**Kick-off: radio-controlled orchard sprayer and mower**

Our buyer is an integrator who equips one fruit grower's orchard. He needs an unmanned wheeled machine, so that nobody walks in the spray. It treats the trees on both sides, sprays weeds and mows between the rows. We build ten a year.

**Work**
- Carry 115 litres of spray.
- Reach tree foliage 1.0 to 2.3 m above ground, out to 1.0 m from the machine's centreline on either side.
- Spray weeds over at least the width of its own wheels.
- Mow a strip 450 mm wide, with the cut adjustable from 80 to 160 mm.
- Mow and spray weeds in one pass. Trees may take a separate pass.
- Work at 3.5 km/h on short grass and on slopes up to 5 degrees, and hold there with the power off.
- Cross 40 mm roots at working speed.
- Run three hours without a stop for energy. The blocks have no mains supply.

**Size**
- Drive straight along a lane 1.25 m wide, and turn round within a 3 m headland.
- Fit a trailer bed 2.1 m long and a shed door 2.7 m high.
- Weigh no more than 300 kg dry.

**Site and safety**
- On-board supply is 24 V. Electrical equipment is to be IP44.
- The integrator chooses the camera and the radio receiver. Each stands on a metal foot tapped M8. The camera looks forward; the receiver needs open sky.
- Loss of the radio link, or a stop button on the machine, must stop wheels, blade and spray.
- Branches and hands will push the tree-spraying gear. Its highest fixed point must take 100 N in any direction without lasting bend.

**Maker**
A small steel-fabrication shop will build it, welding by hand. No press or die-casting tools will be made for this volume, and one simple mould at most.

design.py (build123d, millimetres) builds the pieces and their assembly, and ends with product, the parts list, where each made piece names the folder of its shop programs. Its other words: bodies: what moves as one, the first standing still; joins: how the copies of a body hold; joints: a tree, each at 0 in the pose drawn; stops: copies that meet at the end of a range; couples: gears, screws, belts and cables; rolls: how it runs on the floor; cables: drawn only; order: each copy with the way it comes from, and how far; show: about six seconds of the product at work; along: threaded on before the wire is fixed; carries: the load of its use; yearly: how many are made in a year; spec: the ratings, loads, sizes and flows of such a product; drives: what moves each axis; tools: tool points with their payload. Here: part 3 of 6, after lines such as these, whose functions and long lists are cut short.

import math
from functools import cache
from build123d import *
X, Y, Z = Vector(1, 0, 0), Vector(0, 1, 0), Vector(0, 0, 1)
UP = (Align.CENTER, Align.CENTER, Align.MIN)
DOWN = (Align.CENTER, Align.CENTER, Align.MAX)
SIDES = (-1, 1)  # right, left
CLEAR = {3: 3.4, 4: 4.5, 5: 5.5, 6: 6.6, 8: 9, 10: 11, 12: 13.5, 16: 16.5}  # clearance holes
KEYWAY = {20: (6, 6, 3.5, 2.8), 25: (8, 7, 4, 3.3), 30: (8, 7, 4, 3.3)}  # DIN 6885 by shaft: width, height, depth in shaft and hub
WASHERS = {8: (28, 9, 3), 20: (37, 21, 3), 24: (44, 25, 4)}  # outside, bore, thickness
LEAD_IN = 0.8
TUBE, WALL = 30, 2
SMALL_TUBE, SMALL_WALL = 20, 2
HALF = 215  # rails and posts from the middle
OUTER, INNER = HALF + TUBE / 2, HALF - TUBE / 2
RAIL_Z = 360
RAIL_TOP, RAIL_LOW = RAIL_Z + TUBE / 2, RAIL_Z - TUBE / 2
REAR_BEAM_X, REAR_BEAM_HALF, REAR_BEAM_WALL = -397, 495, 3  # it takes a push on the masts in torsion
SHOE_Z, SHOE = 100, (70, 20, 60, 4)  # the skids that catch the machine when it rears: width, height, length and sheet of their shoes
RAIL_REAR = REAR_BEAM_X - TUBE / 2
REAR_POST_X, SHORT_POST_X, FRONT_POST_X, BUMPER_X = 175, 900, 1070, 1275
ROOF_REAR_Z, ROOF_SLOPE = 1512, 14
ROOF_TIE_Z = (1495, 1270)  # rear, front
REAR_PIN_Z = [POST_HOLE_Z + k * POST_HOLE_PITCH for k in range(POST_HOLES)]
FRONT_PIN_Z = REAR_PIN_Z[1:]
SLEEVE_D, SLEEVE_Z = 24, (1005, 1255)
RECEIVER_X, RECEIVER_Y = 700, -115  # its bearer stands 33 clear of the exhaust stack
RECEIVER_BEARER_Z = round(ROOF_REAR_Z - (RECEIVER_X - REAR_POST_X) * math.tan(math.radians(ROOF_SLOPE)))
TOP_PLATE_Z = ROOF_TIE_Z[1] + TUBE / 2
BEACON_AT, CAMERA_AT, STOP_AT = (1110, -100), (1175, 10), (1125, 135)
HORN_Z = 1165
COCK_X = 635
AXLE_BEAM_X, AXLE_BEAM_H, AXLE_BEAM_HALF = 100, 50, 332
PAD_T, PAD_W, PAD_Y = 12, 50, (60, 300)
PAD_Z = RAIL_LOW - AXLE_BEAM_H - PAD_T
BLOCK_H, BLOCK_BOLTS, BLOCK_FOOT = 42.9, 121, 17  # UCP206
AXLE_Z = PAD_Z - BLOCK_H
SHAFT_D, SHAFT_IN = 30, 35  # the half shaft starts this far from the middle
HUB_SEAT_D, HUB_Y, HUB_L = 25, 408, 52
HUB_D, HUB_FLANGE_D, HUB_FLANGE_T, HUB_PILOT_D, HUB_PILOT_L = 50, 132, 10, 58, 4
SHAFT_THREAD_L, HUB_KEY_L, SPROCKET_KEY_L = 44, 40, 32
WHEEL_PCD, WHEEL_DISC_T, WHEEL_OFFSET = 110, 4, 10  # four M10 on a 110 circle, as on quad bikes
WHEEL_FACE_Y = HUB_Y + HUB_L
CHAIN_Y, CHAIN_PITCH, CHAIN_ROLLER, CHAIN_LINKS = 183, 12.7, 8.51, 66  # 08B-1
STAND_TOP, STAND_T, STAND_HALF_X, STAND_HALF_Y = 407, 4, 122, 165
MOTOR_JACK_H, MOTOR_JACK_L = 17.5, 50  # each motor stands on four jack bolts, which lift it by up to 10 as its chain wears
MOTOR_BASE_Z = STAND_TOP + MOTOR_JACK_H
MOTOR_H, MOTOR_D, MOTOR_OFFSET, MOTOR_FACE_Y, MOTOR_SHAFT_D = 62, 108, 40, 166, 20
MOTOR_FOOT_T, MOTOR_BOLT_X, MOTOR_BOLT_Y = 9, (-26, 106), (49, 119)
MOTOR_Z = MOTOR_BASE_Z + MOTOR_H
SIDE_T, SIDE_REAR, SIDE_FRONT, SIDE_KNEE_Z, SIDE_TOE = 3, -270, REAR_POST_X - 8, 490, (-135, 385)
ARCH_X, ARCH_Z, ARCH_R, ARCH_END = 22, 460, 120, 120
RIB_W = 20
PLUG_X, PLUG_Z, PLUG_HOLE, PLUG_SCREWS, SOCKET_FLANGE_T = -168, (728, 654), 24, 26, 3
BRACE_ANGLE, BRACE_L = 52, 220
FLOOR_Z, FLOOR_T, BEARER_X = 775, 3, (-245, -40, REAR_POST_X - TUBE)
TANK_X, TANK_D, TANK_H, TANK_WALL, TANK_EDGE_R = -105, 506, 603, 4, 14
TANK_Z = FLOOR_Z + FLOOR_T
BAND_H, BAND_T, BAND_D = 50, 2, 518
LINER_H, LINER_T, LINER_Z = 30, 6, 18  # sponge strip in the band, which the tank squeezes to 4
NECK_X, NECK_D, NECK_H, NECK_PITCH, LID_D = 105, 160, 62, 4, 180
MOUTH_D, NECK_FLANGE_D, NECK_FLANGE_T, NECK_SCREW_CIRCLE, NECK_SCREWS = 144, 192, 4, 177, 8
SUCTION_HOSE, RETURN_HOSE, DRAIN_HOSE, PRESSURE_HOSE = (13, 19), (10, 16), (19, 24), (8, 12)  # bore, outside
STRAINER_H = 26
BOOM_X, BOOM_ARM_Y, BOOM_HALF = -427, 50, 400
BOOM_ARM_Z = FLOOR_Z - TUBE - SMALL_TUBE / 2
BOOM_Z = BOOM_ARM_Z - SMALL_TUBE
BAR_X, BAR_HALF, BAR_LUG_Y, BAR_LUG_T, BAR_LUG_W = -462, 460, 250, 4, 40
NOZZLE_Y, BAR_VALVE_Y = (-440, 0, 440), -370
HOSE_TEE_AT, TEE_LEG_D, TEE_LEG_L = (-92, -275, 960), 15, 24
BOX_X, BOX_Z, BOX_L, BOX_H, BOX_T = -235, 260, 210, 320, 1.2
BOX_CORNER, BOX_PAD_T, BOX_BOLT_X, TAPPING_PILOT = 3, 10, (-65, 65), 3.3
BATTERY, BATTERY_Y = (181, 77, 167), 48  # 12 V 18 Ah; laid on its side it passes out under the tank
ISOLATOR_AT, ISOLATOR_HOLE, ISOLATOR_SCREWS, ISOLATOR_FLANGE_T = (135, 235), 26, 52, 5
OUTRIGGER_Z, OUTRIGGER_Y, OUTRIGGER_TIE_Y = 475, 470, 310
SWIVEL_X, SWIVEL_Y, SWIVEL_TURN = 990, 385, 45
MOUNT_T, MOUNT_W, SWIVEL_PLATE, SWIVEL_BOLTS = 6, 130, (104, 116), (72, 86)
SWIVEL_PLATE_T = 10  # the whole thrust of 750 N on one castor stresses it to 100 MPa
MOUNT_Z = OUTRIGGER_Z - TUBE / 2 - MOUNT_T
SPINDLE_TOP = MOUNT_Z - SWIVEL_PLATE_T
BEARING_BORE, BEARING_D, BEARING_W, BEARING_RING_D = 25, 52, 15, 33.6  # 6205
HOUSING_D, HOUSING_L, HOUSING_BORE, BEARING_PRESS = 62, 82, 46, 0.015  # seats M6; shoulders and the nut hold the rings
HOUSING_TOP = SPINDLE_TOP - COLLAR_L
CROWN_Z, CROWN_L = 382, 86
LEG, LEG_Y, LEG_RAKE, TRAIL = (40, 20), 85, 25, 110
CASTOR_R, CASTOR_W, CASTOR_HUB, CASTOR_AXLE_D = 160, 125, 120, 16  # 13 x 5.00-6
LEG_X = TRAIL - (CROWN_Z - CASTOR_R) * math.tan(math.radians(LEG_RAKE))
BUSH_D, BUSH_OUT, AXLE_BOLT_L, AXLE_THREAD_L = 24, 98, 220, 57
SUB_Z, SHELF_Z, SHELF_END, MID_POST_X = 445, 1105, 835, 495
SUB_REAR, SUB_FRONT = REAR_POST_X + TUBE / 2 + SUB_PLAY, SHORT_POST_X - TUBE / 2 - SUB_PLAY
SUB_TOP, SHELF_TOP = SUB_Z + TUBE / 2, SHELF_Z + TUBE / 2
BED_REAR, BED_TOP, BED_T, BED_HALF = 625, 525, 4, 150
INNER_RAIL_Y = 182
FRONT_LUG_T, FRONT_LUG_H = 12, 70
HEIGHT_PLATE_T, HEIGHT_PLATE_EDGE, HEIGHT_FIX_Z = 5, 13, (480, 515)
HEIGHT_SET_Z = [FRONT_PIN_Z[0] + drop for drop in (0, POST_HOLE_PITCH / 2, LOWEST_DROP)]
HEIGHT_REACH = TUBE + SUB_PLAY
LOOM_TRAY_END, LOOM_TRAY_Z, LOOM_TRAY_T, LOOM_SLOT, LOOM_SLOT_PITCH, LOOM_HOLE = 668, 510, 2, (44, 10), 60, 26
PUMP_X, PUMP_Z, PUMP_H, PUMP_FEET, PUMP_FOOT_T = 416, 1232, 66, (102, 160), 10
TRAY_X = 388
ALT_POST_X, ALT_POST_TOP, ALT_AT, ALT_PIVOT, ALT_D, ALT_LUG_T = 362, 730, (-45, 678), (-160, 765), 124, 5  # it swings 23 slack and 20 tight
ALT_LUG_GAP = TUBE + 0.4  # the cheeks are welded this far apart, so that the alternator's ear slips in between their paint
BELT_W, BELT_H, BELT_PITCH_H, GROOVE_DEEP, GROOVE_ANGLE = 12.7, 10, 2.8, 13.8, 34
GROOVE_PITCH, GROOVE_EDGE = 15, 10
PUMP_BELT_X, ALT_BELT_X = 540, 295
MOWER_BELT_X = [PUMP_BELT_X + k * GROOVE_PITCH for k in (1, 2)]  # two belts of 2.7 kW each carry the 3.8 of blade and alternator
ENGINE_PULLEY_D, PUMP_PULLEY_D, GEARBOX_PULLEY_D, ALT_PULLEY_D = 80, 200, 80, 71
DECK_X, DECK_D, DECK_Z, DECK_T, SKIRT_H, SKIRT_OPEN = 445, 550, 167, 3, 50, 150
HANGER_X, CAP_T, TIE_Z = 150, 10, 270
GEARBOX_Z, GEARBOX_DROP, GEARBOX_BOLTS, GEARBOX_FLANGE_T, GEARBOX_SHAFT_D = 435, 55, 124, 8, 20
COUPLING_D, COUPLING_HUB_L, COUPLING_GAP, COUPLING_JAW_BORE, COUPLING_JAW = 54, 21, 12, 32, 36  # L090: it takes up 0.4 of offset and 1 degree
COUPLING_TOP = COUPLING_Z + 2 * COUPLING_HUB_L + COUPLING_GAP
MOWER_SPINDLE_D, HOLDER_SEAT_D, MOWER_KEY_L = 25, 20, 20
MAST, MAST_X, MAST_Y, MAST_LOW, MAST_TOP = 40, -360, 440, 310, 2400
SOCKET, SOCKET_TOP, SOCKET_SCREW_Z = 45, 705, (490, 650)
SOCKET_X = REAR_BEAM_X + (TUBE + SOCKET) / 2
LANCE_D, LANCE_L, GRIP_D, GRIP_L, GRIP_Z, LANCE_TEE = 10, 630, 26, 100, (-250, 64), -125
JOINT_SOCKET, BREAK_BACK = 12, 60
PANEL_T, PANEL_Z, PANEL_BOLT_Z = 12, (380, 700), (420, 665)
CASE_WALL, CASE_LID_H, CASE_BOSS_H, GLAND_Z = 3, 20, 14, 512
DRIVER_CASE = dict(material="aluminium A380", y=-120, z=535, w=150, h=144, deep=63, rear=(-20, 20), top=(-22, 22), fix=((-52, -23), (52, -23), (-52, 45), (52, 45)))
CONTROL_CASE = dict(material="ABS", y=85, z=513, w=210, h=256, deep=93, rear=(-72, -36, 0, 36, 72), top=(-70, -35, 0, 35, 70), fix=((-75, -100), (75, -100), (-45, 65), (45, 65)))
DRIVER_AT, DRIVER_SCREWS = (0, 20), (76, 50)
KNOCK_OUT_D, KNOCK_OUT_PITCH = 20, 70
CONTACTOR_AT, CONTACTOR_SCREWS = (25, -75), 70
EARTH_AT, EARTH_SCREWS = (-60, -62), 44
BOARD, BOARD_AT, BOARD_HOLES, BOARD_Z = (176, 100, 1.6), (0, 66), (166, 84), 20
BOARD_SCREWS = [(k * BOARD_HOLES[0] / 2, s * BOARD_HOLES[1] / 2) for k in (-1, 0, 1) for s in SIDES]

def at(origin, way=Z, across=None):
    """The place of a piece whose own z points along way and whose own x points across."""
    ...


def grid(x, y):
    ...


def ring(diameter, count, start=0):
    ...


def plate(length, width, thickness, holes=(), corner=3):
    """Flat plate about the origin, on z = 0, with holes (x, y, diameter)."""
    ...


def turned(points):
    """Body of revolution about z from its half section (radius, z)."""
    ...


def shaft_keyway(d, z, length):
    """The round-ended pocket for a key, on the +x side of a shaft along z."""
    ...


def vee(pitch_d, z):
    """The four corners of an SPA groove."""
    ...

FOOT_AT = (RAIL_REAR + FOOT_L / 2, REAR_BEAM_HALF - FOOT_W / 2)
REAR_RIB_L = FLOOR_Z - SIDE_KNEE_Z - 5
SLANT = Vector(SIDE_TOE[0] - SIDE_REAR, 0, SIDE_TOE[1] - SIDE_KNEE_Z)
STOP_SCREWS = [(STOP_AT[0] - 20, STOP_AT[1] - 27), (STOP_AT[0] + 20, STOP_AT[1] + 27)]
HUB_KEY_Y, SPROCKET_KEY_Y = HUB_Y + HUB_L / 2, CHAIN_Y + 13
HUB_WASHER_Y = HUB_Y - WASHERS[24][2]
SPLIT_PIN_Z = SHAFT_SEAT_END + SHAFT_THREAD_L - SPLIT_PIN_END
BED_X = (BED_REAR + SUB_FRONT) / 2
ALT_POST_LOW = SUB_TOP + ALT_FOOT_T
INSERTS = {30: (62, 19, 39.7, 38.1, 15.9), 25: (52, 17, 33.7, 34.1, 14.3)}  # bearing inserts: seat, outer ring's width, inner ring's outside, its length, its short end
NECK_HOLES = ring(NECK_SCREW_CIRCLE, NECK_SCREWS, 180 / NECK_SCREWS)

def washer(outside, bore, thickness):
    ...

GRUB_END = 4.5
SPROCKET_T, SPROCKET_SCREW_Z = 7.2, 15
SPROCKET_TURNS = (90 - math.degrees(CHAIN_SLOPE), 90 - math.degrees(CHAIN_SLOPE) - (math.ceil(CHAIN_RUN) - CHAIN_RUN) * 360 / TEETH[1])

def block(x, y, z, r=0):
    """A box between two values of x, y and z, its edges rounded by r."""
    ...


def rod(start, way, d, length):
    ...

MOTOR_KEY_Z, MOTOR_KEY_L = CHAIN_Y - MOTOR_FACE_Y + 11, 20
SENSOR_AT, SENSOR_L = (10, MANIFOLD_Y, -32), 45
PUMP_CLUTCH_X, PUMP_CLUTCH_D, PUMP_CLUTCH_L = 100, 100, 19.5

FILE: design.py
@cache
def make_pump_clutch():
    """The clutch's coil, along z from the nose of the pump's case; its armature lies in the pulley."""
    r = PUMP_CLUTCH_D / 2
    return turned([(10.5, 0), (r - 2, 0), (r, 2), (r, PUMP_CLUTCH_L), (22.5, PUMP_CLUTCH_L), (22.5, 3), (10.5, 3)])


@cache
def make_pressure_sensor():
    """Its G1/4 stub points to -z."""
    with BuildPart() as sensor:
        add(turned([(0, -9), (6.58, -9), (6.58, 0), (10, 0), (10, SENSOR_L - 10), (6, SENSOR_L), (0, SENSOR_L)]))
        with BuildSketch():
            RegularPolygon(11, 6, major_radius=False)
        extrude(amount=8)
    return sensor.part


@cache
def make_lance_valve():
    """Its G1/4 stub points to -z, the coil to +x."""
    with BuildPart() as valve:
        add(turned([(0, -9), (6.58, -9), (6.58, 0), (13, 0), (13, 44), (PRESSURE_HOSE[0] / 2, 44), (PRESSURE_HOSE[0] / 2, 62), (0, 62)]))
        add(block((10, 48), (-15, 15), (10, 42), 3))
    return valve.part


# ---------------------------------------------------------------- mower gearbox and alternator

GEARBOX_SHAFT = (ALT_BELT_X - GROOVE_EDGE - DECK_X, MOWER_BELT_X[-1] + GROOVE_EDGE - DECK_X)
GEARBOX_KEYS = ((GEARBOX_SHAFT[0] + 20, 32), (GEARBOX_SHAFT[1] - 29, 40))  # middle, length
OUTPUT_KEY_Z = COUPLING_TOP - MOWER_KEY_L / 2 + 1 - GEARBOX_Z


def bevel_wheel():
    """A mitre gear without its teeth; the apex of its cone is the origin."""
    return turned([(0, 18), (17.6, 18), (29.6, 30), (25, 35), (0, 35)])


@cache
def make_gearbox():
    """About the crossing of its shafts; the clutch's coil hangs under the flange."""
    with BuildPart() as box:
        add(block((-45, 45), (-45, 45), (-GEARBOX_DROP, 40), 6))
        add(rod((-85, 0, 0), X, 60, 165))
        with Locations((0, 0, -GEARBOX_DROP)):
            add(plate(GEARBOX_BOLTS + 24, GEARBOX_BOLTS + 24, GEARBOX_FLANGE_T, [(x, y, CLEAR[8]) for x, y in grid(GEARBOX_BOLTS, GEARBOX_BOLTS)], corner=12))
            Cylinder(46, 18, align=DOWN)
        add(rod((-90, 0, 0), X, GEARBOX_SHAFT_D + 0.1, 180), mode=Mode.SUBTRACT)
        add(rod((0, 0, 0), -Z, 36.1, 80), mode=Mode.SUBTRACT)
        add(block((-39, 39), (-36, 36), (-39, 34)), mode=Mode.SUBTRACT)
    return box.part


@cache
def make_gearbox_shaft():
    with BuildPart() as shaft:
        add(rod((GEARBOX_SHAFT[0], 0, 0), X, GEARBOX_SHAFT_D, GEARBOX_SHAFT[1] - GEARBOX_SHAFT[0]))
        with Locations(at((0, 0, 0), X, Z)):
            add(bevel_wheel())
            for x, length in GEARBOX_KEYS:
                add(shaft_keyway(GEARBOX_SHAFT_D, x, length), mode=Mode.SUBTRACT)
    return shaft.part


@cache
def make_gearbox_output():
    """The output shaft with the clutch's rotor, closed, and the keyed stub under it."""
    r, rotor, coil = GEARBOX_SHAFT_D / 2, COUPLING_TOP + 2 - GEARBOX_Z, -GEARBOX_DROP - 19
    low = COUPLING_TOP - COUPLING_HUB_L - GEARBOX_Z
    with BuildPart() as output:
        add(turned([(0, low), (r - LEAD_IN, low), (r, low + LEAD_IN), (r, rotor), (46, rotor), (46, coil), (18, coil), (18, -30), (0, -30)]))
        with Locations(at((0, 0, 0), -Z)):
            add(bevel_wheel())
        add(shaft_keyway(GEARBOX_SHAFT_D, OUTPUT_KEY_Z, MOWER_KEY_L), mode=Mode.SUBTRACT)
    return output.part


ALT_BODY = (318, 458)


@cache
def make_alternator():
    """Along x, about its axis; x is the frame's."""
    ear, r = (ALT_PIVOT[0] - ALT_AT[0], ALT_PIVOT[1] - ALT_AT[1]), ALT_D / 2
    with BuildPart() as body:
        add(rod((ALT_BODY[0], 0, 0), X, ALT_D, ALT_BODY[1] - ALT_BODY[0]))
        fillet(body.edges().filter_by(GeomType.CIRCLE), 14)
        with Locations(*[at((x, 0, 0), X) for x in (ALT_BODY[0] + 16, ALT_BODY[1] - 32)]):
            with PolarLocations(r, 14, 6):
                Box(10, 9, 18, mode=Mode.SUBTRACT)  # cooling slots
        with BuildSketch(Plane.YZ.offset(ALT_POST_X)):
            with Locations(Location((ear[0] / 2, ear[1] / 2), math.degrees(math.atan2(ear[1], ear[0])))):
                SlotCenterToCenter(math.hypot(*ear), 28)
            with Locations(ear):
                Circle(10.2 / 2, mode=Mode.SUBTRACT)
        extrude(amount=TUBE / 2, both=True)
        add(rod((ALT_BODY[1] - 2, 25, -25), X, 12, 16))  # battery terminal
        add(rod((ALT_BODY[0], 0, 0), X, 17.1, 120), mode=Mode.SUBTRACT)
    return body.part


@cache
def make_alternator_rotor():
    z, rim = ALT_BELT_X, ALT_PULLEY_D / 2 + BELT_PITCH_H
    return turned([(0, z - 18), (11, z - 18), (11, z - 10), (rim, z - 10), *vee(ALT_PULLEY_D, z), (rim, z + 10), (14, z + 10), (14, z + 16), (56, z + 16), (56, z + 22),
                   (8.5, z + 22), (8.5, ALT_BODY[0] + 119), (0, ALT_BODY[0] + 119)])


# ---------------------------------------------------------------- spray parts

LANCE_BARB = Vector(1, 0, -1).normalized()
NOZZLE_TILT = Vector(math.sin(math.radians(45)), 0, math.cos(math.radians(45)))


@cache
def make_lance_tube():
    with BuildPart() as lance:
        add(rod((0, 0, GRIP_Z[0]), Z, LANCE_D, GRIP_Z[1] + JOINT_SOCKET - GRIP_Z[0]))
        add(rod((0, 0, LANCE_TEE - 20), Z, 20, 40))
        add(rod((0, 0, LANCE_TEE), LANCE_BARB, PRESSURE_HOSE[0], 26))
    return lance.part


@cache
def make_lance_wand():
    with BuildPart() as wand:
        add(rod((0, 0, LANCE_L), -Z, LANCE_D, LANCE_L - GRIP_Z[1] - GRIP_L + JOINT_SOCKET))
        add(rod((0, 0, LANCE_L - 30), Z, 14, 34))
        add(rod((0, 0, LANCE_L), Z, 10, 12))
    return wand.part


@cache
def make_lance_grip():
    long, r = GRIP_L, GRIP_D / 2
    with BuildPart() as grip:
        add(turned([(LANCE_D / 2, 0), (r - 2, 0), (r, 8), (r, long - 22), (r - 4, long), (LANCE_D / 2, long)]))
        with PolarLocations(r + 1, 8):
            Cylinder(2, long, align=UP, mode=Mode.SUBTRACT)
    return grip.part


@cache
def make_lance_joint():
    """The break-back joint, crimped on tube and wand. Spring and hose lie inside its sleeve, and are drawn as one with it"""
    with BuildPart() as joint:
        add(make_lance_grip())
        add(rod((0, 0, JOINT_SOCKET), Z, LANCE_D + 1, GRIP_L - 2 * JOINT_SOCKET))
        Hole(PRESSURE_HOSE[0] / 2)
    return joint.part


@cache
def make_lance_nozzle():
    """On the lance's end, which is the origin, and tilted forward."""
    with BuildPart() as nozzle:
        Cylinder(9, 16, align=UP)
        with Locations(at((0, 0, 14), NOZZLE_TILT, Y)):
            add(turned([(0, -6), (14, -6), (23, 4), (26, 42), (23, 42), (20, 14), (0, 12)]))
        Cylinder(10 / 2, 10, align=UP, mode=Mode.SUBTRACT)
    return nozzle.part


NOZZLE_FEED, NOZZLE_BARB_L = (-31, 0, -20), 24


@cache
def bar_nozzle(*barbs):
    """Hangs from z = 0 on an M6 bolt; behind it a barb points to the right (-1), and one to the left (1) where the hose goes on."""
    with BuildPart() as nozzle:
        add(turned([(0, -70), (3, -70), (6, -62), (10, -60), (10, -44), (6, -42), (6, -30), (9, -28), (9, 0), (3, 0), (3, -12), (0, -12)]))
        add(rod((0, 0, NOZZLE_FEED[2]), -X, 11, 7 - NOZZLE_FEED[0]))
        for s in barbs:
            add(rod(NOZZLE_FEED, s * Y, PRESSURE_HOSE[0], NOZZLE_BARB_L))
    return nozzle.part


@cache
def make_bar_valve():
    """Hangs from z = 0 on an M6 bolt; the barbs point along y."""
    with BuildPart() as valve:
        add(block((-16, 16), (-18, 18), (-42, 0), 3))
        add(rod((0, 0, -42), -Z, 32, 28))
        add(rod((0, -36, -58), Y, PRESSURE_HOSE[0], 72))
        Cylinder(6 / 2, 12, align=DOWN, mode=Mode.SUBTRACT)
    return valve.part


COCK_AXIS, COCK_ENDS, COCK_STEM = (-14, 18), (-62, 12), (-26, -14, 36)


@cache
def make_drain_cock():
    """Its foot, tapped M6, stands on z = 0; the hose runs along x."""
    with BuildPart() as cock:
        add(block((-12, 10), (-22, 10), (0, 16), 2))
        add(rod((COCK_ENDS[0], *COCK_AXIS), X, 30, COCK_ENDS[1] - COCK_ENDS[0]))
        add(rod(COCK_STEM, -Z, 16, 18))
        add(rod(COCK_STEM, -Z, 8.1, 12), mode=Mode.SUBTRACT)
        Cylinder(6 / 2, 12, align=UP, mode=Mode.SUBTRACT)
    return cock.part


@cache
def make_cock_handle():
    """About the top of the cock's neck; it stands across the hose, shut."""
    with BuildPart() as handle:
        add(rod((0, 0, -11.5), Z, 8, 14))
        add(block((-5, 5), (-20, 20), (0.5, 10), 2))
    return handle.part


@cache
def make_hose_tee():
    with BuildPart() as tee:
        Sphere(11)
        for x, z in ring(1, 3, 30):
            add(rod((0, 0, 0), Vector(x, 0, z), TEE_LEG_D, TEE_LEG_L))
    return tee.part


JOINER_L = 34


@cache
def make_hose_joiner():
    r, half = PRESSURE_HOSE[1] / 2 + 1.5, JOINER_L / 2
    return turned([(0, -half), (r, -half), (r, -3), (r - 2, -3), (r - 2, 3), (r, 3), (r, half), (0, half)])


@cache
def make_strainer():
    """Sits on the end of the suction hose, and lies on the tank's bottom."""
    barb = SUCTION_HOSE[0] / 2
    return turned([(0, 22), (barb, 22), (barb, 0), (40, -8), (42, -12), (42, 2 - STRAINER_H), (40, -STRAINER_H), (0, -STRAINER_H)])


LID_DROP = 26


@cache
def make_filler_neck():
    """The lid's threaded ring, which is bolted through the tank's top."""
    with BuildPart() as neck:
        Cylinder(NECK_FLANGE_D / 2, NECK_FLANGE_T, align=UP)
        Cylinder(NECK_D / 2, NECK_H, align=UP)
        Hole(MOUTH_D / 2)
        chamfer(neck.edges().group_by(Axis.Z)[-1], LEAD_IN)
        with Locations(*NECK_HOLES):
            Hole(CLEAR[5] / 2)
    return neck.part


@cache
def make_tank_lid():
    """The neck's top lies on z = 0."""
    r = LID_D / 2
    with BuildPart() as lid:
        add(turned([(NECK_D / 2, -LID_DROP), (r, -LID_DROP), (r, 2), (r - 8, 10), (0, 14), (0, 0), (NECK_D / 2, 0)]))
        with PolarLocations(r + 1, 24):
            Cylinder(4, 60, mode=Mode.SUBTRACT)
        Hole(1.5)  # vent
    return lid.part


OUTLET_L = 45


@cache
def make_tank_outlet():
    """Its flange lies on the tank's bottom at z = 0; a spanner holds it from outside, by two flats under the nut."""
    with BuildPart() as outlet:
        add(turned([(8, 5), (21, 5), (21, 0), (12, 0), (12, -28), (9.5, -28), (9.5, -OUTLET_L), (8, -OUTLET_L)]))
        with Locations(*[(s * 13.5, 0, -28) for s in SIDES]):
            Box(6, 24, 7, align=UP, mode=Mode.SUBTRACT)
    return outlet.part


@cache
def make_band_liner():
    """Drawn at its free thickness, 2 into the tank."""
    return washer(BAND_D - 2 * BAND_T, BAND_D - 2 * BAND_T - 2 * LINER_T, LINER_H)


@cache
def make_outlet_nut():
    with BuildPart() as nut:
        with BuildSketch():
            RegularPolygon(18, 6, major_radius=False)
            Circle(12, mode=Mode.SUBTRACT)
        extrude(amount=12)
    return nut.part


# ---------------------------------------------------------------- electrics

TERMINALS, TERMINAL_Z, TERMINAL_DEEP = ((-74, 20), (74, 20)), BATTERY[2] + 2, 9  # minus, plus; tapped M5
FUSE_TAB, FUSE_OUT, CHARGE_IN = 2, (-24, -48, 22), (0, -48, 22)
DRIVE_FUSE, BOARD_FUSE = (56, 24, 20), (36, 14, 24)  # holders that hang in their leads


@cache
def make_battery():
    with BuildPart() as battery:
        add(plate(*BATTERY, corner=4))
        with Locations(*[(x, y, TERMINAL_Z) for x, y in TERMINALS]):
            Cylinder(6.5, 3, align=DOWN)
            Cylinder(5 / 2, TERMINAL_DEEP, align=DOWN, mode=Mode.SUBTRACT)
    return battery.part


@cache
def make_main_fuse():
    """Its tab is bolted on a battery's terminal, at the origin; each of its two fuses ends on a stud."""
    with BuildPart() as fuse:
        add(block((-7, 7), (-14, 7), (0, FUSE_TAB)))
        add(block((-35, 11), (-58, -11), (0, 14), 1))
        for stud in (FUSE_OUT, CHARGE_IN):
            add(rod(stud, -Z, 5, 10))
        Cylinder(CLEAR[5] / 2, FUSE_TAB, align=UP, mode=Mode.SUBTRACT)
    return fuse.part


@cache
def line_fuse(length, width, height):
    """A closed holder about its middle; the leads enter along x."""
    with BuildPart() as holder:
        Box(length - 12, width, height)
        fillet(holder.edges(), 2)
        add(rod((-length / 2, 0, 0), X, width / 2, length))
    return holder.part


ISOLATOR_STUDS = [(s * 11, 0, -56) for s in SIDES]


@cache
def make_isolator():
    """Its flange lies against the inside of the wall at z = 0; the neck stands out through it."""
    with BuildPart() as switch:
        with BuildSketch():
            SlotOverall(ISOLATOR_SCREWS + 22, 36)
            with GridLocations(ISOLATOR_SCREWS, 1, 2, 1):
                Circle(CLEAR[5] / 2, mode=Mode.SUBTRACT)
        extrude(amount=-ISOLATOR_FLANGE_T)
        Cylinder(18, 38, align=DOWN)
        Cylinder(ISOLATOR_HOLE / 2 - 0.5, 14, align=UP)
        for stud in ISOLATOR_STUDS:
            add(rod(stud, Z, 8, 20))
        add(rod((0, 0, -12), Z, 12.1, 26), mode=Mode.SUBTRACT)
    return switch.part


@cache
def make_isolator_key():
    with BuildPart() as handle:
        add(rod((0, 0, -11.5), Z, 12, 30))
        add(block((-4, 4), (-10, 30), (15, 34), 2))
    return handle.part


def lid_screws(case):
    return grid(case["w"] - 16, case["h"] - 16)


def case_base(case, posts):
    """A wall box, its back on z = 0, with tapped gland holes and posts (x, y, thread, height) for what it holds."""
    w, h, deep, t = case["w"], case["h"], case["deep"], CASE_WALL
    with BuildPart() as base:
        add(plate(w, h, deep, corner=6))
        with BuildSketch(Plane.XY.offset(t)):
            RectangleRounded(w - 2 * t, h - 2 * t, 3)
            with Locations(*lid_screws(case)):
                Circle(7, mode=Mode.SUBTRACT)
        extrude(amount=deep, mode=Mode.SUBTRACT)
        with Locations(*[(x, y, deep) for x, y in lid_screws(case)]):
            Cylinder(4 / 2, 12, align=DOWN, mode=Mode.SUBTRACT)
        with Locations(*case["fix"]):
            Cylinder(6, CASE_BOSS_H - 2, align=UP)
            Cylinder(5 / 2, 10, align=UP, mode=Mode.SUBTRACT)
        for x, y, d, high in posts:
            add(rod((x, y, 0), Z, 7, high))
            add(rod((x, y, high), -Z, d, 9), mode=Mode.SUBTRACT)
        for spot in gland_spots(case):
            with Locations(spot):
                Cylinder(14, 8, align=DOWN)
                Cylinder(10, 8, align=DOWN, mode=Mode.SUBTRACT)
    return base.part


def gland_spots(case):
    return ([at((x, GLAND_Z - case["z"], 0), -Z) for x in case["rear"]]
            + [at((x, case["h"] / 2, case["deep"] - 24), Y) for x in case["top"]])


def case_lid(case):
    with BuildPart() as lid:
        add(plate(case["w"], case["h"], CASE_LID_H, corner=6))
        fillet(lid.edges().group_by(Axis.Z)[-1], 2)
        with BuildSketch():
            RectangleRounded(case["w"] - 2 * CASE_WALL, case["h"] - 2 * CASE_WALL, 3)
            with Locations(*lid_screws(case)):
                Circle(7, mode=Mode.SUBTRACT)
        extrude(amount=CASE_LID_H - CASE_WALL, mode=Mode.SUBTRACT)
        with Locations(*[(x, y, CASE_LID_H) for x, y in lid_screws(case)]):
            CounterBoreHole(CLEAR[4] / 2, 4, 4)
    return lid.part


DRIVER_POSTS = [(DRIVER_AT[0] + x, DRIVER_AT[1] + y, 4, CASE_BOSS_H) for x, y in grid(*DRIVER_SCREWS)]
CONTACTOR_POSTS = [(CONTACTOR_AT[0] + s * CONTACTOR_SCREWS / 2, CONTACTOR_AT[1], 4, CASE_BOSS_H) for s in SIDES]
EARTH_POSTS = [(EARTH_AT[0] + s * EARTH_SCREWS / 2, EARTH_AT[1], 4, CASE_BOSS_H) for s in SIDES]
BOARD_POSTS = [(BOARD_AT[0] + x, BOARD_AT[1] + y, 3, BOARD_Z) for x, y in BOARD_SCREWS]


@cache
def make_driver_case():
    spots = [at((s * DRIVER_CASE["w"] / 2, k * KNOCK_OUT_PITCH / 2, DRIVER_CASE["deep"] / 2), s * X) for s in SIDES for k in SIDES]
    with BuildPart() as case:
        add(case_base(DRIVER_CASE, DRIVER_POSTS))
        with Locations(*spots):  # the rings of its knock-outs
            add(Pos(0, 0, -0.8) * washer(KNOCK_OUT_D + 2, KNOCK_OUT_D, 1), mode=Mode.SUBTRACT)
    return case.part


@cache
def make_driver_lid():
    return case_lid(DRIVER_CASE)


@cache
def make_control_case():
    return case_base(CONTROL_CASE, CONTACTOR_POSTS + EARTH_POSTS + BOARD_POSTS)


@cache
def make_control_lid():
    return case_lid(CONTROL_CASE)

@cache
def make_wheel_driver():
    with BuildPart() as driver:
        add(plate(DRIVER_SCREWS[0] + 13, DRIVER_SCREWS[1] + 14, 3, [(x, y, CLEAR[4]) for x, y in grid(*DRIVER_SCREWS)]))
        add(block((-30, 30), (-32, 32), (3, 32)))
        with Locations((0, 0, 32)):
            with GridLocations(8, 1, 8, 1):
                Box(2, 56, 16, align=UP)  # heat sink
    return driver.part


@cache
def make_contactor():
    with BuildPart() as contactor:
        add(plate(CONTACTOR_SCREWS + 14, 30, 3, [(s * CONTACTOR_SCREWS / 2, 0, CLEAR[4]) for s in SIDES]))
        Cylinder(26, 48, align=UP)
        with Locations((-13, 0, 48), (13, 0, 48)):
            Cylinder(4, 14, align=UP)
    return contactor.part


@cache
def make_earth_bar():
    with BuildPart() as bar:
        add(plate(EARTH_SCREWS + 12, 20, 3, [(s * EARTH_SCREWS / 2, 0, CLEAR[4]) for s in SIDES]))
        add(block((-16, 16), (-8, 8), (3, 16)))
    return bar.part


MOTOR_NOSE, ENCODER_NOSE = 20, 17  # neither plug mates with the other's socket


@cache
def panel_socket(nose):
    with BuildPart() as socket:
        add(plate(34, 34, SOCKET_FLANGE_T, [(x, y, CLEAR[3]) for x, y in grid(PLUG_SCREWS, PLUG_SCREWS)]))
        add(rod((0, 0, -16), Z, PLUG_HOLE - 1, 16))
        add(rod((0, 0, SOCKET_FLANGE_T), Z, nose, 10))
    return socket.part


PLUG_L = 46


@cache
def plug(nose):
    r = nose / 2
    return turned([(r, 0), (r + 2.5, 0), (r + 2.5, 14), (r, 16), (r, 34), (6, PLUG_L), (0, PLUG_L), (0, 10), (r, 10)])


def foot(d, height):
    """A round pedestal on z = 0, tapped M8."""
    return turned([(4, 0), (d / 2, 0), (d / 2, height), (0, height), (0, 16), (4, 16)])


BEACON_FOOT_H, BEACON_BASE_H = 66, 62


@cache
def make_beacon_base():
    with BuildPart() as base:
        add(foot(26, BEACON_FOOT_H))
        with Locations((0, 0, BEACON_FOOT_H)):
            add(turned([(0, 0), (46, 0), (48, 2), (48, BEACON_BASE_H), (0, BEACON_BASE_H)]))
    return base.part


@cache
def make_beacon_lens():
    ribs = [(46 - 0.25 * k - 1.5 * (k % 2), 8 + 6 * k) for k in range(12)]
    return turned([(47, 0), (47, 6), *ribs, (40, 84), (34, 88), (0, 89), (0, 86), (38, 80), (42, 0)])


@cache
def make_beacon_ring():
    return turned([(47, 0), (49, 0), (49, 11), (47, 13)])


@cache
def make_camera():
    with BuildPart() as camera:
        with BuildSketch(Plane.XZ) as outline:
            Polygon((-36, 62), (115, 56), (160, 110), (164, 200), (152, 222), (-36, 222), align=None)
            fillet(outline.vertices(), 12)
        extrude(amount=52, both=True)
        fillet(camera.edges().filter_by(Plane.XZ), 8)
        add(block((130, 170), (-44, 44), (112, 200)), mode=Mode.SUBTRACT)  # sun hood
        add(rod((128, 0, 156), X, 62, 18))  # lens
        add(foot(50, 22))
        add(rod((0, -24, 42), Y, 48, 48))  # tilt knuckle
    return camera.part


@cache
def make_receiver():
    with BuildPart() as receiver:
        add(foot(28, 41))
        add(block((-78, 36), (-35, 35), (37, 155), 7))
    return receiver.part


@cache
def make_horn():
    """Its stem, tapped M6, stands on z = 0; the disc is turned toward -x."""
    with BuildPart() as horn:
        add(turned([(3, 0), (9, 0), (9, 26), (0, 26), (0, 12), (3, 12)]))
        with Locations(Pos(0, 0, 20) * Rot(0, -20, 0)):
            add(turned([(0, 0), (24, 0), (30, 14), (46, 16), (47, 24), (43, 24), (41, 20), (28, 21), (26, 29), (0, 31)]))
    return horn.part


@cache
def make_stop_box():
    with BuildPart() as box:
        add(plate(68, 68, 53, corner=6))
        Cylinder(14.75, 64, align=UP)
        add(rod((0, 0, 45), Z, 16.1, 20), mode=Mode.SUBTRACT)
        with Locations(*[(x - STOP_AT[0], y - STOP_AT[1]) for x, y in STOP_SCREWS]):
            Cylinder(4 / 2, 10, align=UP, mode=Mode.SUBTRACT)
    return box.part


@cache
def make_stop_head():
    return turned([(0, 50), (8, 50), (8, 69), (14, 69), (14, 78), (20, 80), (20, 87), (14, 91), (0, 92)])


# ---------------------------------------------------------------- where each copy sits, and how it gets there

place = {}  # piece: the places of its copies
spot_of = {}  # copy: its place
bodies = {"frame": []}
joins = []
SIDE_NAME = {-1: "right", 1: "left"}


def put(piece, *spots, on=None):
    """Places copies of a piece on a body, and gives their names."""
    copies = []
    for spot in spots:
        place.setdefault(piece, []).append(spot)
        copies.append(f"{piece}-{len(place[piece])}")
        spot_of[copies[-1]] = spot
    if on:
        bodies.setdefault(on, []).extend(copies)
    return copies


def join(how, these, those):
    joins.extend([a, b, how] for a in these for b in those)


def numbers(vector):
    return [round(v, 4) for v in vector]


def enter(copies, way, travel=60):
    return [{"put": copies, "from": numbers(way), "travel": travel}]


def follow(copies, *moves):
    return [{"put": copies, "path": [numbers(move) for move in moves]}]


def own(copy, way=Z):
    """A direction of a placed copy, in the product's frame."""
    return (spot_of[copy] * Pos(way)).position - spot_of[copy].position


def drive_in(copies, travel=20):
    """Screws, nuts and other small parts go in along their own axis."""
    ways = {}
    for copy in copies:
        ways.setdefault(tuple(numbers(own(copy))), []).append(copy)
    return [step for way, same in ways.items() for step in enter(same, way, travel)]


def singly(steps):
    return [{**step, "put": [copy]} for step in steps for copy in step["put"]]


def built(name, steps, way, travel=60):
    return [{"group": name, "steps": steps}, *enter([f"@{name}"], way, travel)]


def screws(kind, d, length, spots, on=None, travel=None):
    return drive_in(put(f"{kind} M{d}x{length}", *spots, on=on), travel or length + 2)


def nuts(d, spots):
    return drive_in(put(f"Nut M{d}", *spots), 30)


def bolted(d, length, grip, spots, travel=None):
    """Flange bolts with their heads at the spots, and a nut behind grip of metal."""
    return screws("Bolt", d, length, spots, travel=travel) + nuts(d, [spot * at((0, 0, -grip), -Z) for spot in spots])


def keyed(shaft, d, z, length, on):
    width, height, deep, _ = KEYWAY[d]
    return drive_in(put(f"Key {width}x{height}x{length}", shaft * at((d / 2 - deep, 0, z), X, Z), on=on), 10)


def key_screw(hub, d, z, on):
    """The set screw of a hub, which bears on the key."""
    _, height, deep, _ = KEYWAY[d]
    return drive_in(put("Set screw M6x8", hub * at((d / 2 - deep + height + 8, 0, z), X), on=on), 25)


def grub_screws(insert, bore, on, travel=None):
    _, _, _, long, short = INSERTS[bore]
    return screws("Set screw", 6, 6, [insert * Rot(0, 0, a) * at((bore / 2 + 6, 0, long - short - GRUB_END), X) for a in (120, 240)], on, travel)


def bushed(piece, tube_copy, *spots):
    """Bushes that are welded into a tube; each spot lies on the wall that its bush ends at."""
    bushes = put(piece, *spots)
    join("weld", tube_copy, bushes)
    return drive_in(bushes, TUBE + 2)


def across(piece, x, z, half=INNER):
    """A tube that runs from the right side to the left."""
    return put(piece, at((x, -half, z), Y, X))


def main_frame():
    rails = put("Rail", *[at((RAIL_REAR, s * HALF, RAIL_Z), X, s * Y) for s in SIDES])
    bumper = across("Bumper", BUMPER_X, RAIL_Z, HALF)
    crosses = across("Cross tube", REAR_POST_X, RAIL_Z) + across("Cross tube", FRONT_POST_X, RAIL_Z)
    beams = [copy for s in SIDES for copy in across("Axle beam", s * AXLE_BEAM_X, RAIL_LOW - AXLE_BEAM_H / 2, AXLE_BEAM_HALF)]
    pads = put("Bearing pad", *[Pos(0, s * y, PAD_Z) for s in SIDES for y in PAD_Y])
    stand = put("Motor stand", at((0, 0, STAND_TOP), -Z))
    rear_beam = across("Rear beam", REAR_BEAM_X, RAIL_TOP + TUBE / 2, REAR_BEAM_HALF)
    bearers = [copy for x in BEARER_X for copy in across("Floor bearer", x, FLOOR_Z - TUBE / 2, OUTER)]
    ties = [copy for x, z in zip((REAR_POST_X, FRONT_POST_X), ROOF_TIE_Z) for copy in across("Cross tube", x, z)]
    receiver_bearer = across("Receiver bearer", RECEIVER_X, RECEIVER_BEARER_Z)
    join("weld", rails, bumper + crosses + beams + rear_beam)
    join("weld", beams, pads + stand)
    steps = [*enter(rails, Z), *enter(bumper, X), *enter(crosses + rear_beam, Z), *enter(beams, -Z), *enter(pads, -Z), *enter(stand, Z)]
    for s, rail in zip(SIDES, rails):
        steps += bushed("Medium bush", [rail], *[at((BOX_X + x, s * INNER, RAIL_Z), s * Y) for x in BOX_BOLT_X])
        steps += bushed("Small bush", [rail], at((COCK_X, s * INNER, RAIL_Z), s * Y))

    slope, lean = Rot(0, ROOF_SLOPE, 0), Rot(0, -BRACE_ANGLE, 0)
    for s, rail in zip(SIDES, rails):
        out, skin = s * Y, s * (OUTER + SIDE_T)
        foot_tube = put("Foot tube", at((REAR_BEAM_X + TUBE / 2, s * (REAR_BEAM_HALF - TUBE / 2), RAIL_TOP + TUBE / 2), X))
        socket = put("Mast socket", Pos(SOCKET_X, s * MAST_Y, RAIL_TOP))
        foot_plate = put("Foot plate", Pos(FOOT_AT[0], s * FOOT_AT[1], RAIL_TOP + TUBE))
        join("weld", rear_beam, foot_tube + socket + foot_plate)
        join("weld", foot_plate, foot_tube + socket)
        steps += enter(foot_tube + socket, X) + enter(foot_plate, Z, SOCKET_TOP - RAIL_TOP)
        leg, shoe = put("Skid leg", Pos(REAR_BEAM_X, s * HALF, SHOE_Z + SHOE[-1])), put("Skid shoe", at((REAR_BEAM_X, s * HALF, SHOE_Z), Z, Y))
        join("weld", leg, [rail] + shoe)
        steps += enter(leg, -Z) + enter(shoe, -Z)

        side = put("Side plate", at((0, s * (OUTER + SIDE_T / 2) + SIDE_T / 2, 0), -Y))
        ribs = (put("Arch rib", at((ARCH_X, skin + (s + 1) * RIB_W / 2, ARCH_Z), -Y))
                + put("Rear rib", at((SIDE_REAR, skin + s * RIB_W / 2, FLOOR_Z - REAR_RIB_L / 2), X, Z))
                + put("Slant rib", at(Vector(SIDE_REAR, skin + s * RIB_W / 2, SIDE_KNEE_Z) + SLANT / 2, SLANT.cross(Y), SLANT)))
        brace = put("Brace", Pos(REAR_BEAM_X, s * (OUTER - SMALL_TUBE / 2), RAIL_TOP + TUBE) * lean * at((0, 0, 0), X, Z))
        join("weld", side, [rail] + ribs + brace + bearers)
        join("weld", brace, rear_beam)
        steps += enter(side, out) + enter(ribs, out) + enter(brace, Z)

        rear_post = put("Rear post", at((REAR_POST_X, s * HALF, RAIL_TOP), Z, -X))
        front_post = put("Front post", Pos(FRONT_POST_X, s * HALF, RAIL_TOP))
        short_post = put("Short post", Pos(SHORT_POST_X, s * HALF, RAIL_TOP))
        top_rail = put("Top rail", Pos(REAR_POST_X, s * HALF, ROOF_REAR_Z) * slope * at((0, 0, 0), X, Z))
        sleeves = put("Post sleeve", *[at((REAR_POST_X - TUBE / 2, s * (OUTER + SLEEVE_D / 2), z), X) for z in SLEEVE_Z])
        join("weld", [rail], rear_post + front_post + short_post)
        join("weld", top_rail, rear_post + front_post + receiver_bearer)
        join("weld", rear_post, side + sleeves + ties[:1] + bearers[-1:])
        join("weld", front_post, ties[1:])
        steps += enter(rear_post + front_post + short_post, Z) + enter(top_rail, Z) + enter(sleeves, out)
        for upright, x, holes in ((rear_post, REAR_POST_X, REAR_PIN_Z), (short_post, SHORT_POST_X, FRONT_PIN_Z)):
            steps += bushed("Tapped bush", upright, *[at((x, s * INNER, z), out) for z in holes])
        steps += bushed("Small bush", front_post, *[at((FRONT_POST_X - TUBE / 2, s * HALF, z), X) for z in (*PANEL_BOLT_Z, HORN_Z)])

        arms = put("Outrigger arm", at((SHORT_POST_X, s * OUTER, OUTRIGGER_Z), out, -X), at((FRONT_POST_X, s * OUTER, OUTRIGGER_Z), out, X))
        links = (put("Outrigger end", at((SHORT_POST_X, s * OUTRIGGER_Y, OUTRIGGER_Z), X, out))
                 + put("Outrigger tie", at((SHORT_POST_X + TUBE / 2, s * OUTRIGGER_TIE_Y, OUTRIGGER_Z), X)))
        mount = put("Castor mount", Pos(SWIVEL_X, s * SWIVEL_Y, MOUNT_Z))
        inner_tie = put("Outrigger tie", at((SHORT_POST_X + TUBE / 2, s * HALF, OUTRIGGER_Z), X, Z))
        join("weld", arms[:1] + inner_tie, short_post)
        join("weld", arms[1:] + inner_tie, front_post)
        join("weld", arms, links + mount)
        steps += enter(inner_tie, Z) + enter(arms, out) + enter(links, Z) + enter(mount, -Z)

    boom_arms = put("Boom arm", *[at((BOOM_X - SMALL_TUBE / 2, s * BOOM_ARM_Y, BOOM_ARM_Z), X) for s in SIDES])
    boom_beam = across("Boom beam", BOOM_X, BOOM_Z, BOOM_HALF)
    floor, band = put("Tank floor", Pos(TANK_X, 0, FLOOR_Z)), put("Tank band", Pos(TANK_X, 0, TANK_Z))
    top_plate = put("Top plate", Pos(0, 0, TOP_PLATE_Z))
    join("weld", boom_arms, bearers[:1] + boom_beam)
    join("weld", floor, bearers + band + ["Side plate-1", "Side plate-2"])
    join("weld", top_plate, ties[1:])
    return [*steps, *enter(bearers + ties + receiver_bearer, Z), *enter(boom_arms, -Z), *enter(boom_beam, -Z), *enter(floor, Z), *enter(band, Z), *enter(top_plate, Z),
            *bushed("Medium bush", receiver_bearer, Pos(RECEIVER_X, RECEIVER_Y, RECEIVER_BEARER_Z - TUBE / 2)),
            *bushed("Short bush", boom_beam, *[Pos(BOOM_X, y, BOOM_Z - SMALL_TUBE / 2) for y in (BAR_VALVE_Y, -BAR_LUG_Y, BAR_LUG_Y)])]


def wheel_drive(s):
    side, out = SIDE_NAME[s], s * Y
    rotor, wheel = f"{side} motor", f"{side} wheel"
    shaft = at((0, s * MOTOR_FACE_Y, MOTOR_Z), out, -Z) * Rot(0, 0, SPROCKET_TURNS[0])
    small = shaft * Pos(0, 0, CHAIN_Y - MOTOR_FACE_Y)
    motor = put("Wheel motor", at((0, s * MOTOR_FACE_Y, MOTOR_Z), out, -s * X)) + put("Wheel motor shaft", shaft, on=rotor)
    feet = lambda z, way: [at((-s * x, s * y, z), way) for x in MOTOR_BOLT_X for y in MOTOR_BOLT_Y]
    jacked = [*enter(motor, Z), *screws("Bolt", 8, MOTOR_JACK_L, feet(MOTOR_BASE_Z + MOTOR_FOOT_T, Z), travel=130),
              *enter(put("Nut M8", *feet(MOTOR_BASE_Z, -Z)), -Z, MOTOR_JACK_L), *enter(put("Nut M8", *feet(STAND_TOP, Z)), -Z, MOTOR_JACK_L)]
    steps = [{"group": f"{side} motor unit", "steps": jacked}, *follow([f"@{side} motor unit"], 26 * Z, 130 * X, -10 * out, 300 * X), *nuts(8, feet(STAND_TOP - STAND_T, -Z)),
             *keyed(shaft, MOTOR_SHAFT_D, MOTOR_KEY_Z, MOTOR_KEY_L, rotor), *enter(put("Motor sprocket", small, on=rotor), out, 100),
             *key_screw(small, MOTOR_SHAFT_D, SPROCKET_SCREW_Z, rotor)]

    turning = at((0, 0, AXLE_Z), out, -Z) * Rot(0, 0, SPROCKET_TURNS[1])
    on_axle = lambda y: turning * Pos(0, 0, y)
    half_shaft = put("Half shaft", on_axle(SHAFT_IN), on=wheel)
    axle = [*enter(half_shaft, Z), *keyed(turning, SHAFT_D, SPROCKET_KEY_Y, SPROCKET_KEY_L, wheel),
            *enter(put("Wheel sprocket", on_axle(CHAIN_Y), on=wheel), -out, CHAIN_Y), *key_screw(on_axle(CHAIN_Y), SHAFT_D, SPROCKET_SCREW_Z, wheel)]
    for y, way in zip(PAD_Y, (-out, out)):
        inner_ring = at((0, s * y, AXLE_Z), out, Z)
        axle += enter(put("Pillow block", at((0, s * y, PAD_Z), -Z)) + put("Pillow block insert", inner_ring, on=wheel), way, 220)
        axle += grub_screws(inner_ring, SHAFT_D, wheel, 100)
    blocks = [at((k * BLOCK_BOLTS / 2, s * y, PAD_Z - BLOCK_FOOT), -Z) for k in SIDES for y in PAD_Y]

    pilot = WHEEL_FACE_Y + HUB_PILOT_L
    split_pin = put("Split pin", on_axle(SHAFT_IN + SPLIT_PIN_Z) * at((0, 10, 0), Y), on=wheel)
    join("stake", split_pin, half_shaft)
    tyre_y = WHEEL_FACE_Y - WHEEL_OFFSET
    return [*steps, *built(f"{side} axle", axle, -Z, 150), *screws("Bolt", 12, 30, blocks),
            {"put": put("Chain", at((0, s * CHAIN_Y, MOTOR_Z), out, -Z)), "in_place": "opened"},  # closed by its joining link
            *drive_in(put("Hub washer", on_axle(HUB_WASHER_Y), on=wheel), 110), *keyed(turning, HUB_SEAT_D, HUB_KEY_Y, HUB_KEY_L, wheel), *enter(put("Wheel hub", on_axle(HUB_Y), on=wheel), out, 100),
            *drive_in(put("Washer M20", on_axle(pilot), on=wheel), 40), *drive_in(put("Lock nut M20", on_axle(pilot + WASHERS[20][2]), on=wheel), 40),
            *drive_in(split_pin, 35), *enter(put("Rear rim", on_axle(tyre_y), on=wheel) + put("Rear tyre", at((0, s * tyre_y, AXLE_Z), Y, -Z), on=wheel), out, 160),
            *screws("Bolt", 10, 16, [on_axle(WHEEL_FACE_Y + WHEEL_DISC_T) * Pos(x, y) for x, y in ring(WHEEL_PCD, 4, 45)], wheel)]


def castor_frame(s):
    return Pos(SWIVEL_X, s * SWIVEL_Y) * Rot(0, 0, SWIVEL_TURN)


CASTOR_AXIS = Y.rotate(Axis.Z, SWIVEL_TURN)


def castor(s):
    side, frame = SIDE_NAME[s], castor_frame(s)
    fork, wheel, low = f"{side} fork", f"{side} castor", HOUSING_TOP - HOUSING_L
    swivel_plate = put("Swivel plate", Pos(SWIVEL_X, s * SWIVEL_Y, SPINDLE_TOP))
    spindle = put("Swivel spindle", at((SWIVEL_X, s * SWIVEL_Y, SPINDLE_TOP), -Z))
    housing, crown = put("Swivel housing", frame * Pos(0, 0, low), on=fork), put("Fork crown", frame * Pos(0, 0, CROWN_Z), on=fork)
    legs = put("Fork leg", *[frame * Pos(LEG_X, k * LEG_Y, CROWN_Z) * Rot(0, -LEG_RAKE, 0) * at((0, 0, 0), -Z) for k in SIDES], on=fork)
    bushes = put("Axle bush", *[frame * at((TRAIL, k * CASTOR_HUB / 2, CASTOR_R), k * Y) for k in SIDES], on=fork)
    seats = [frame * Pos(0, 0, z) for z in (low, HOUSING_TOP - BEARING_W)]
    outer, inner = put("Bearing outer ring", *seats, on=fork), put("Bearing inner ring", *seats)
    join("weld", swivel_plate, spindle)
    join("weld", crown, housing + legs)
    for leg, bush in zip(legs, bushes):
        join("weld", [leg], [bush])
    join("press", housing, outer)
    axle = frame * at((TRAIL, 0, CASTOR_R), -Y, -Z)
    steps = [*enter(housing, Z), *enter(crown, Z), *enter(legs, -Z), *drive_in(bushes, 45),
             *enter([outer[0], inner[0]], -Z), *enter(put("Bearing spacer", frame * Pos(0, 0, low + BEARING_W)), Z, HOUSING_L), *enter([outer[1], inner[1]], Z),
             *built(f"{side} spindle", enter(swivel_plate, Z) + enter(spindle, -Z), Z, 140),
             *drive_in(put("Washer M20", frame * at((0, 0, low), -Z)), 40), *drive_in(put("Lock nut M20", frame * at((0, 0, low - WASHERS[20][2]), -Z)), 40),
             *enter(put("Castor tyre", axle, on=wheel) + put("Castor rim", axle, on=wheel) + put("Castor bearings", axle, on=fork), -Z, 200),
             *drive_in(put("Axle bolt", axle * Pos(0, 0, BUSH_OUT), on=fork), AXLE_BOLT_L + 2), *drive_in(put("Lock nut M16", axle * at((0, 0, -BUSH_OUT), -Z), on=fork), 30)]
    bolts = [Pos(SWIVEL_X + x, s * SWIVEL_Y + y, MOUNT_Z + MOUNT_T) for x, y in grid(*SWIVEL_BOLTS)]
    return built(f"{side} castor unit", steps, -Z) + bolted(10, 30, MOUNT_T + SWIVEL_PLATE_T, bolts)


def engine_frame():
    post_x, lug_x = SUB_REAR + TUBE / 2, SUB_FRONT - TUBE / 2
    rails = put("Engine rail", *[at((SUB_REAR, s * HALF, SUB_Z), X) for s in SIDES])
    crosses = [copy for x in (post_x, BED_REAR + TUBE / 2, lug_x) for copy in across("Cross tube", x, SUB_Z)]
    inner_rails = put("Inner rail", *[at((SUB_REAR + TUBE, s * INNER_RAIL_Y, SUB_Z), X) for s in SIDES])
    bed = put("Engine bed", at((BED_X, 0, BED_TOP), -Z))
    shelf = put("Shelf rail", *[at((SUB_REAR, s * HALF, SHELF_Z), X) for s in SIDES])
    shelf_crosses = [copy for x in (post_x, SHELF_END - TUBE / 2) for copy in across("Cross tube", x, SHELF_Z)]
    bearers = [copy for s in SIDES for copy in across("Pump bearer", PUMP_X + s * PUMP_FEET[0] / 2, SHELF_Z)]
    tray = put("Pump tray", Pos(TRAY_X, 0, SHELF_TOP))
    loom_tray = put("Loom tray", Pos(0, 0, LOOM_TRAY_Z))
    post_foot, post = put("Alternator foot", Pos(ALT_POST_X, -INNER_RAIL_Y, SUB_TOP)), put("Alternator post", Pos(ALT_POST_X, -INNER_RAIL_Y, ALT_POST_LOW))
    cheeks = put("Alternator lug", *[at((ALT_POST_X + x, *ALT_PIVOT), X) for x in (-ALT_LUG_GAP / 2 - ALT_LUG_T, ALT_LUG_GAP / 2)])
    join("weld", rails, crosses)
    join("weld", inner_rails, crosses[:2])
    join("weld", bed, crosses[1:] + loom_tray)
    join("weld", shelf, shelf_crosses + bearers)
    join("weld", tray, bearers)
    join("weld", post, post_foot + cheeks)
    join("weld", post_foot, inner_rails[:1])
    steps = [*enter(rails, Z), *enter(crosses, Z), *enter(inner_rails, Z), *enter(bed + post_foot, Z), *enter(post, Z), *enter(cheeks, Z),
             *bushed("Large bush", post, at((ALT_POST_X, TUBE / 2 - INNER_RAIL_Y, ALT_AT[1]), -Y))]
    for s, rail in zip(SIDES, inner_rails):
        steps += bushed("Large bush", [rail], *[Pos(DECK_X + k * HANGER_X, s * INNER_RAIL_Y, SUB_Z - TUBE / 2) for k in SIDES])
    steps += enter(loom_tray, Z)
    for s, rail, shelf_rail in zip(SIDES, rails, shelf):
        posts = put("Shelf post", Pos(post_x, s * HALF, SUB_TOP)) + put("Middle post", Pos(MID_POST_X, s * HALF, SUB_TOP))
        lug = put("Front lug", at((lug_x, s * (INNER + FRONT_LUG_T / 2) + FRONT_LUG_T / 2, SUB_TOP + FRONT_LUG_H / 2), -Y))
        join("weld", [rail], posts + lug)
        join("weld", [shelf_rail] + loom_tray * (s > 0), posts)
        steps += enter(posts + lug, Z) + bushed("Tapped bush", posts[:1], *[at((post_x, s * INNER, z), s * Y) for z in HEIGHT_FIX_Z])
    steps += enter(shelf, Z) + enter(shelf_crosses + bearers, Z)
    for k, bearer in zip(SIDES, bearers):
        steps += bushed("Medium bush", [bearer], *[Pos(PUMP_X + k * PUMP_FEET[0] / 2, s * PUMP_FEET[1] / 2, SHELF_Z - TUBE / 2) for s in SIDES])
    steps += enter(tray, Z)

    # It slides in lying on the rails, and is jacked up from them to the cutting height. The bolts draw the plates over what the welded frames are off.
    steps = [{"group": "engine frame", "steps": steps}, *follow(["@engine frame"], (RAIL_TOP + TUBE / 2 - SUB_Z) * Z, -2 * OUTRIGGER_Y * Y)]
    for s in SIDES:
        for x, k in ((REAR_POST_X, 1), (SHORT_POST_X, -1)):
            head, way_out = lambda x, z: at((x, s * (INNER - HEIGHT_PLATE_T), z), -s * Y), (160 * Z, 90 * k * X, 300 * s * Y)
            hanger = put("Height plate", at((x, s * (INNER - HEIGHT_PLATE_T / 2) + k * HEIGHT_PLATE_T / 2, 0), -k * Y, k * X))
            fixing, setting = put("Bolt M8x16", *[head(x + k * HEIGHT_REACH, z) for z in HEIGHT_FIX_Z]), put("Bolt M8x25", head(x, HEIGHT_SET_Z[0]))
            steps += follow(hanger, -5 * s * Y, *way_out) + follow(fixing, -20 * s * Y, *way_out) + follow(setting, -30 * s * Y, *way_out)
    guides = [at((REAR_POST_X + TUBE / 2, s * (OUTER + SLEEVE_D / 2), SLEEVE_Z[0]), X) for s in SIDES]
    return [*steps, *drive_in(put("Guide sleeve", *guides), 40), *bolted(10, 80, TUBE + HEIGHT_REACH, [guide * Pos(0, 0, HEIGHT_REACH) for guide in guides]),
            *bolted(10, 45, TUBE, [guide * Pos(0, SLEEVE_Z[1] - SLEEVE_Z[0], 0) for guide in guides])]
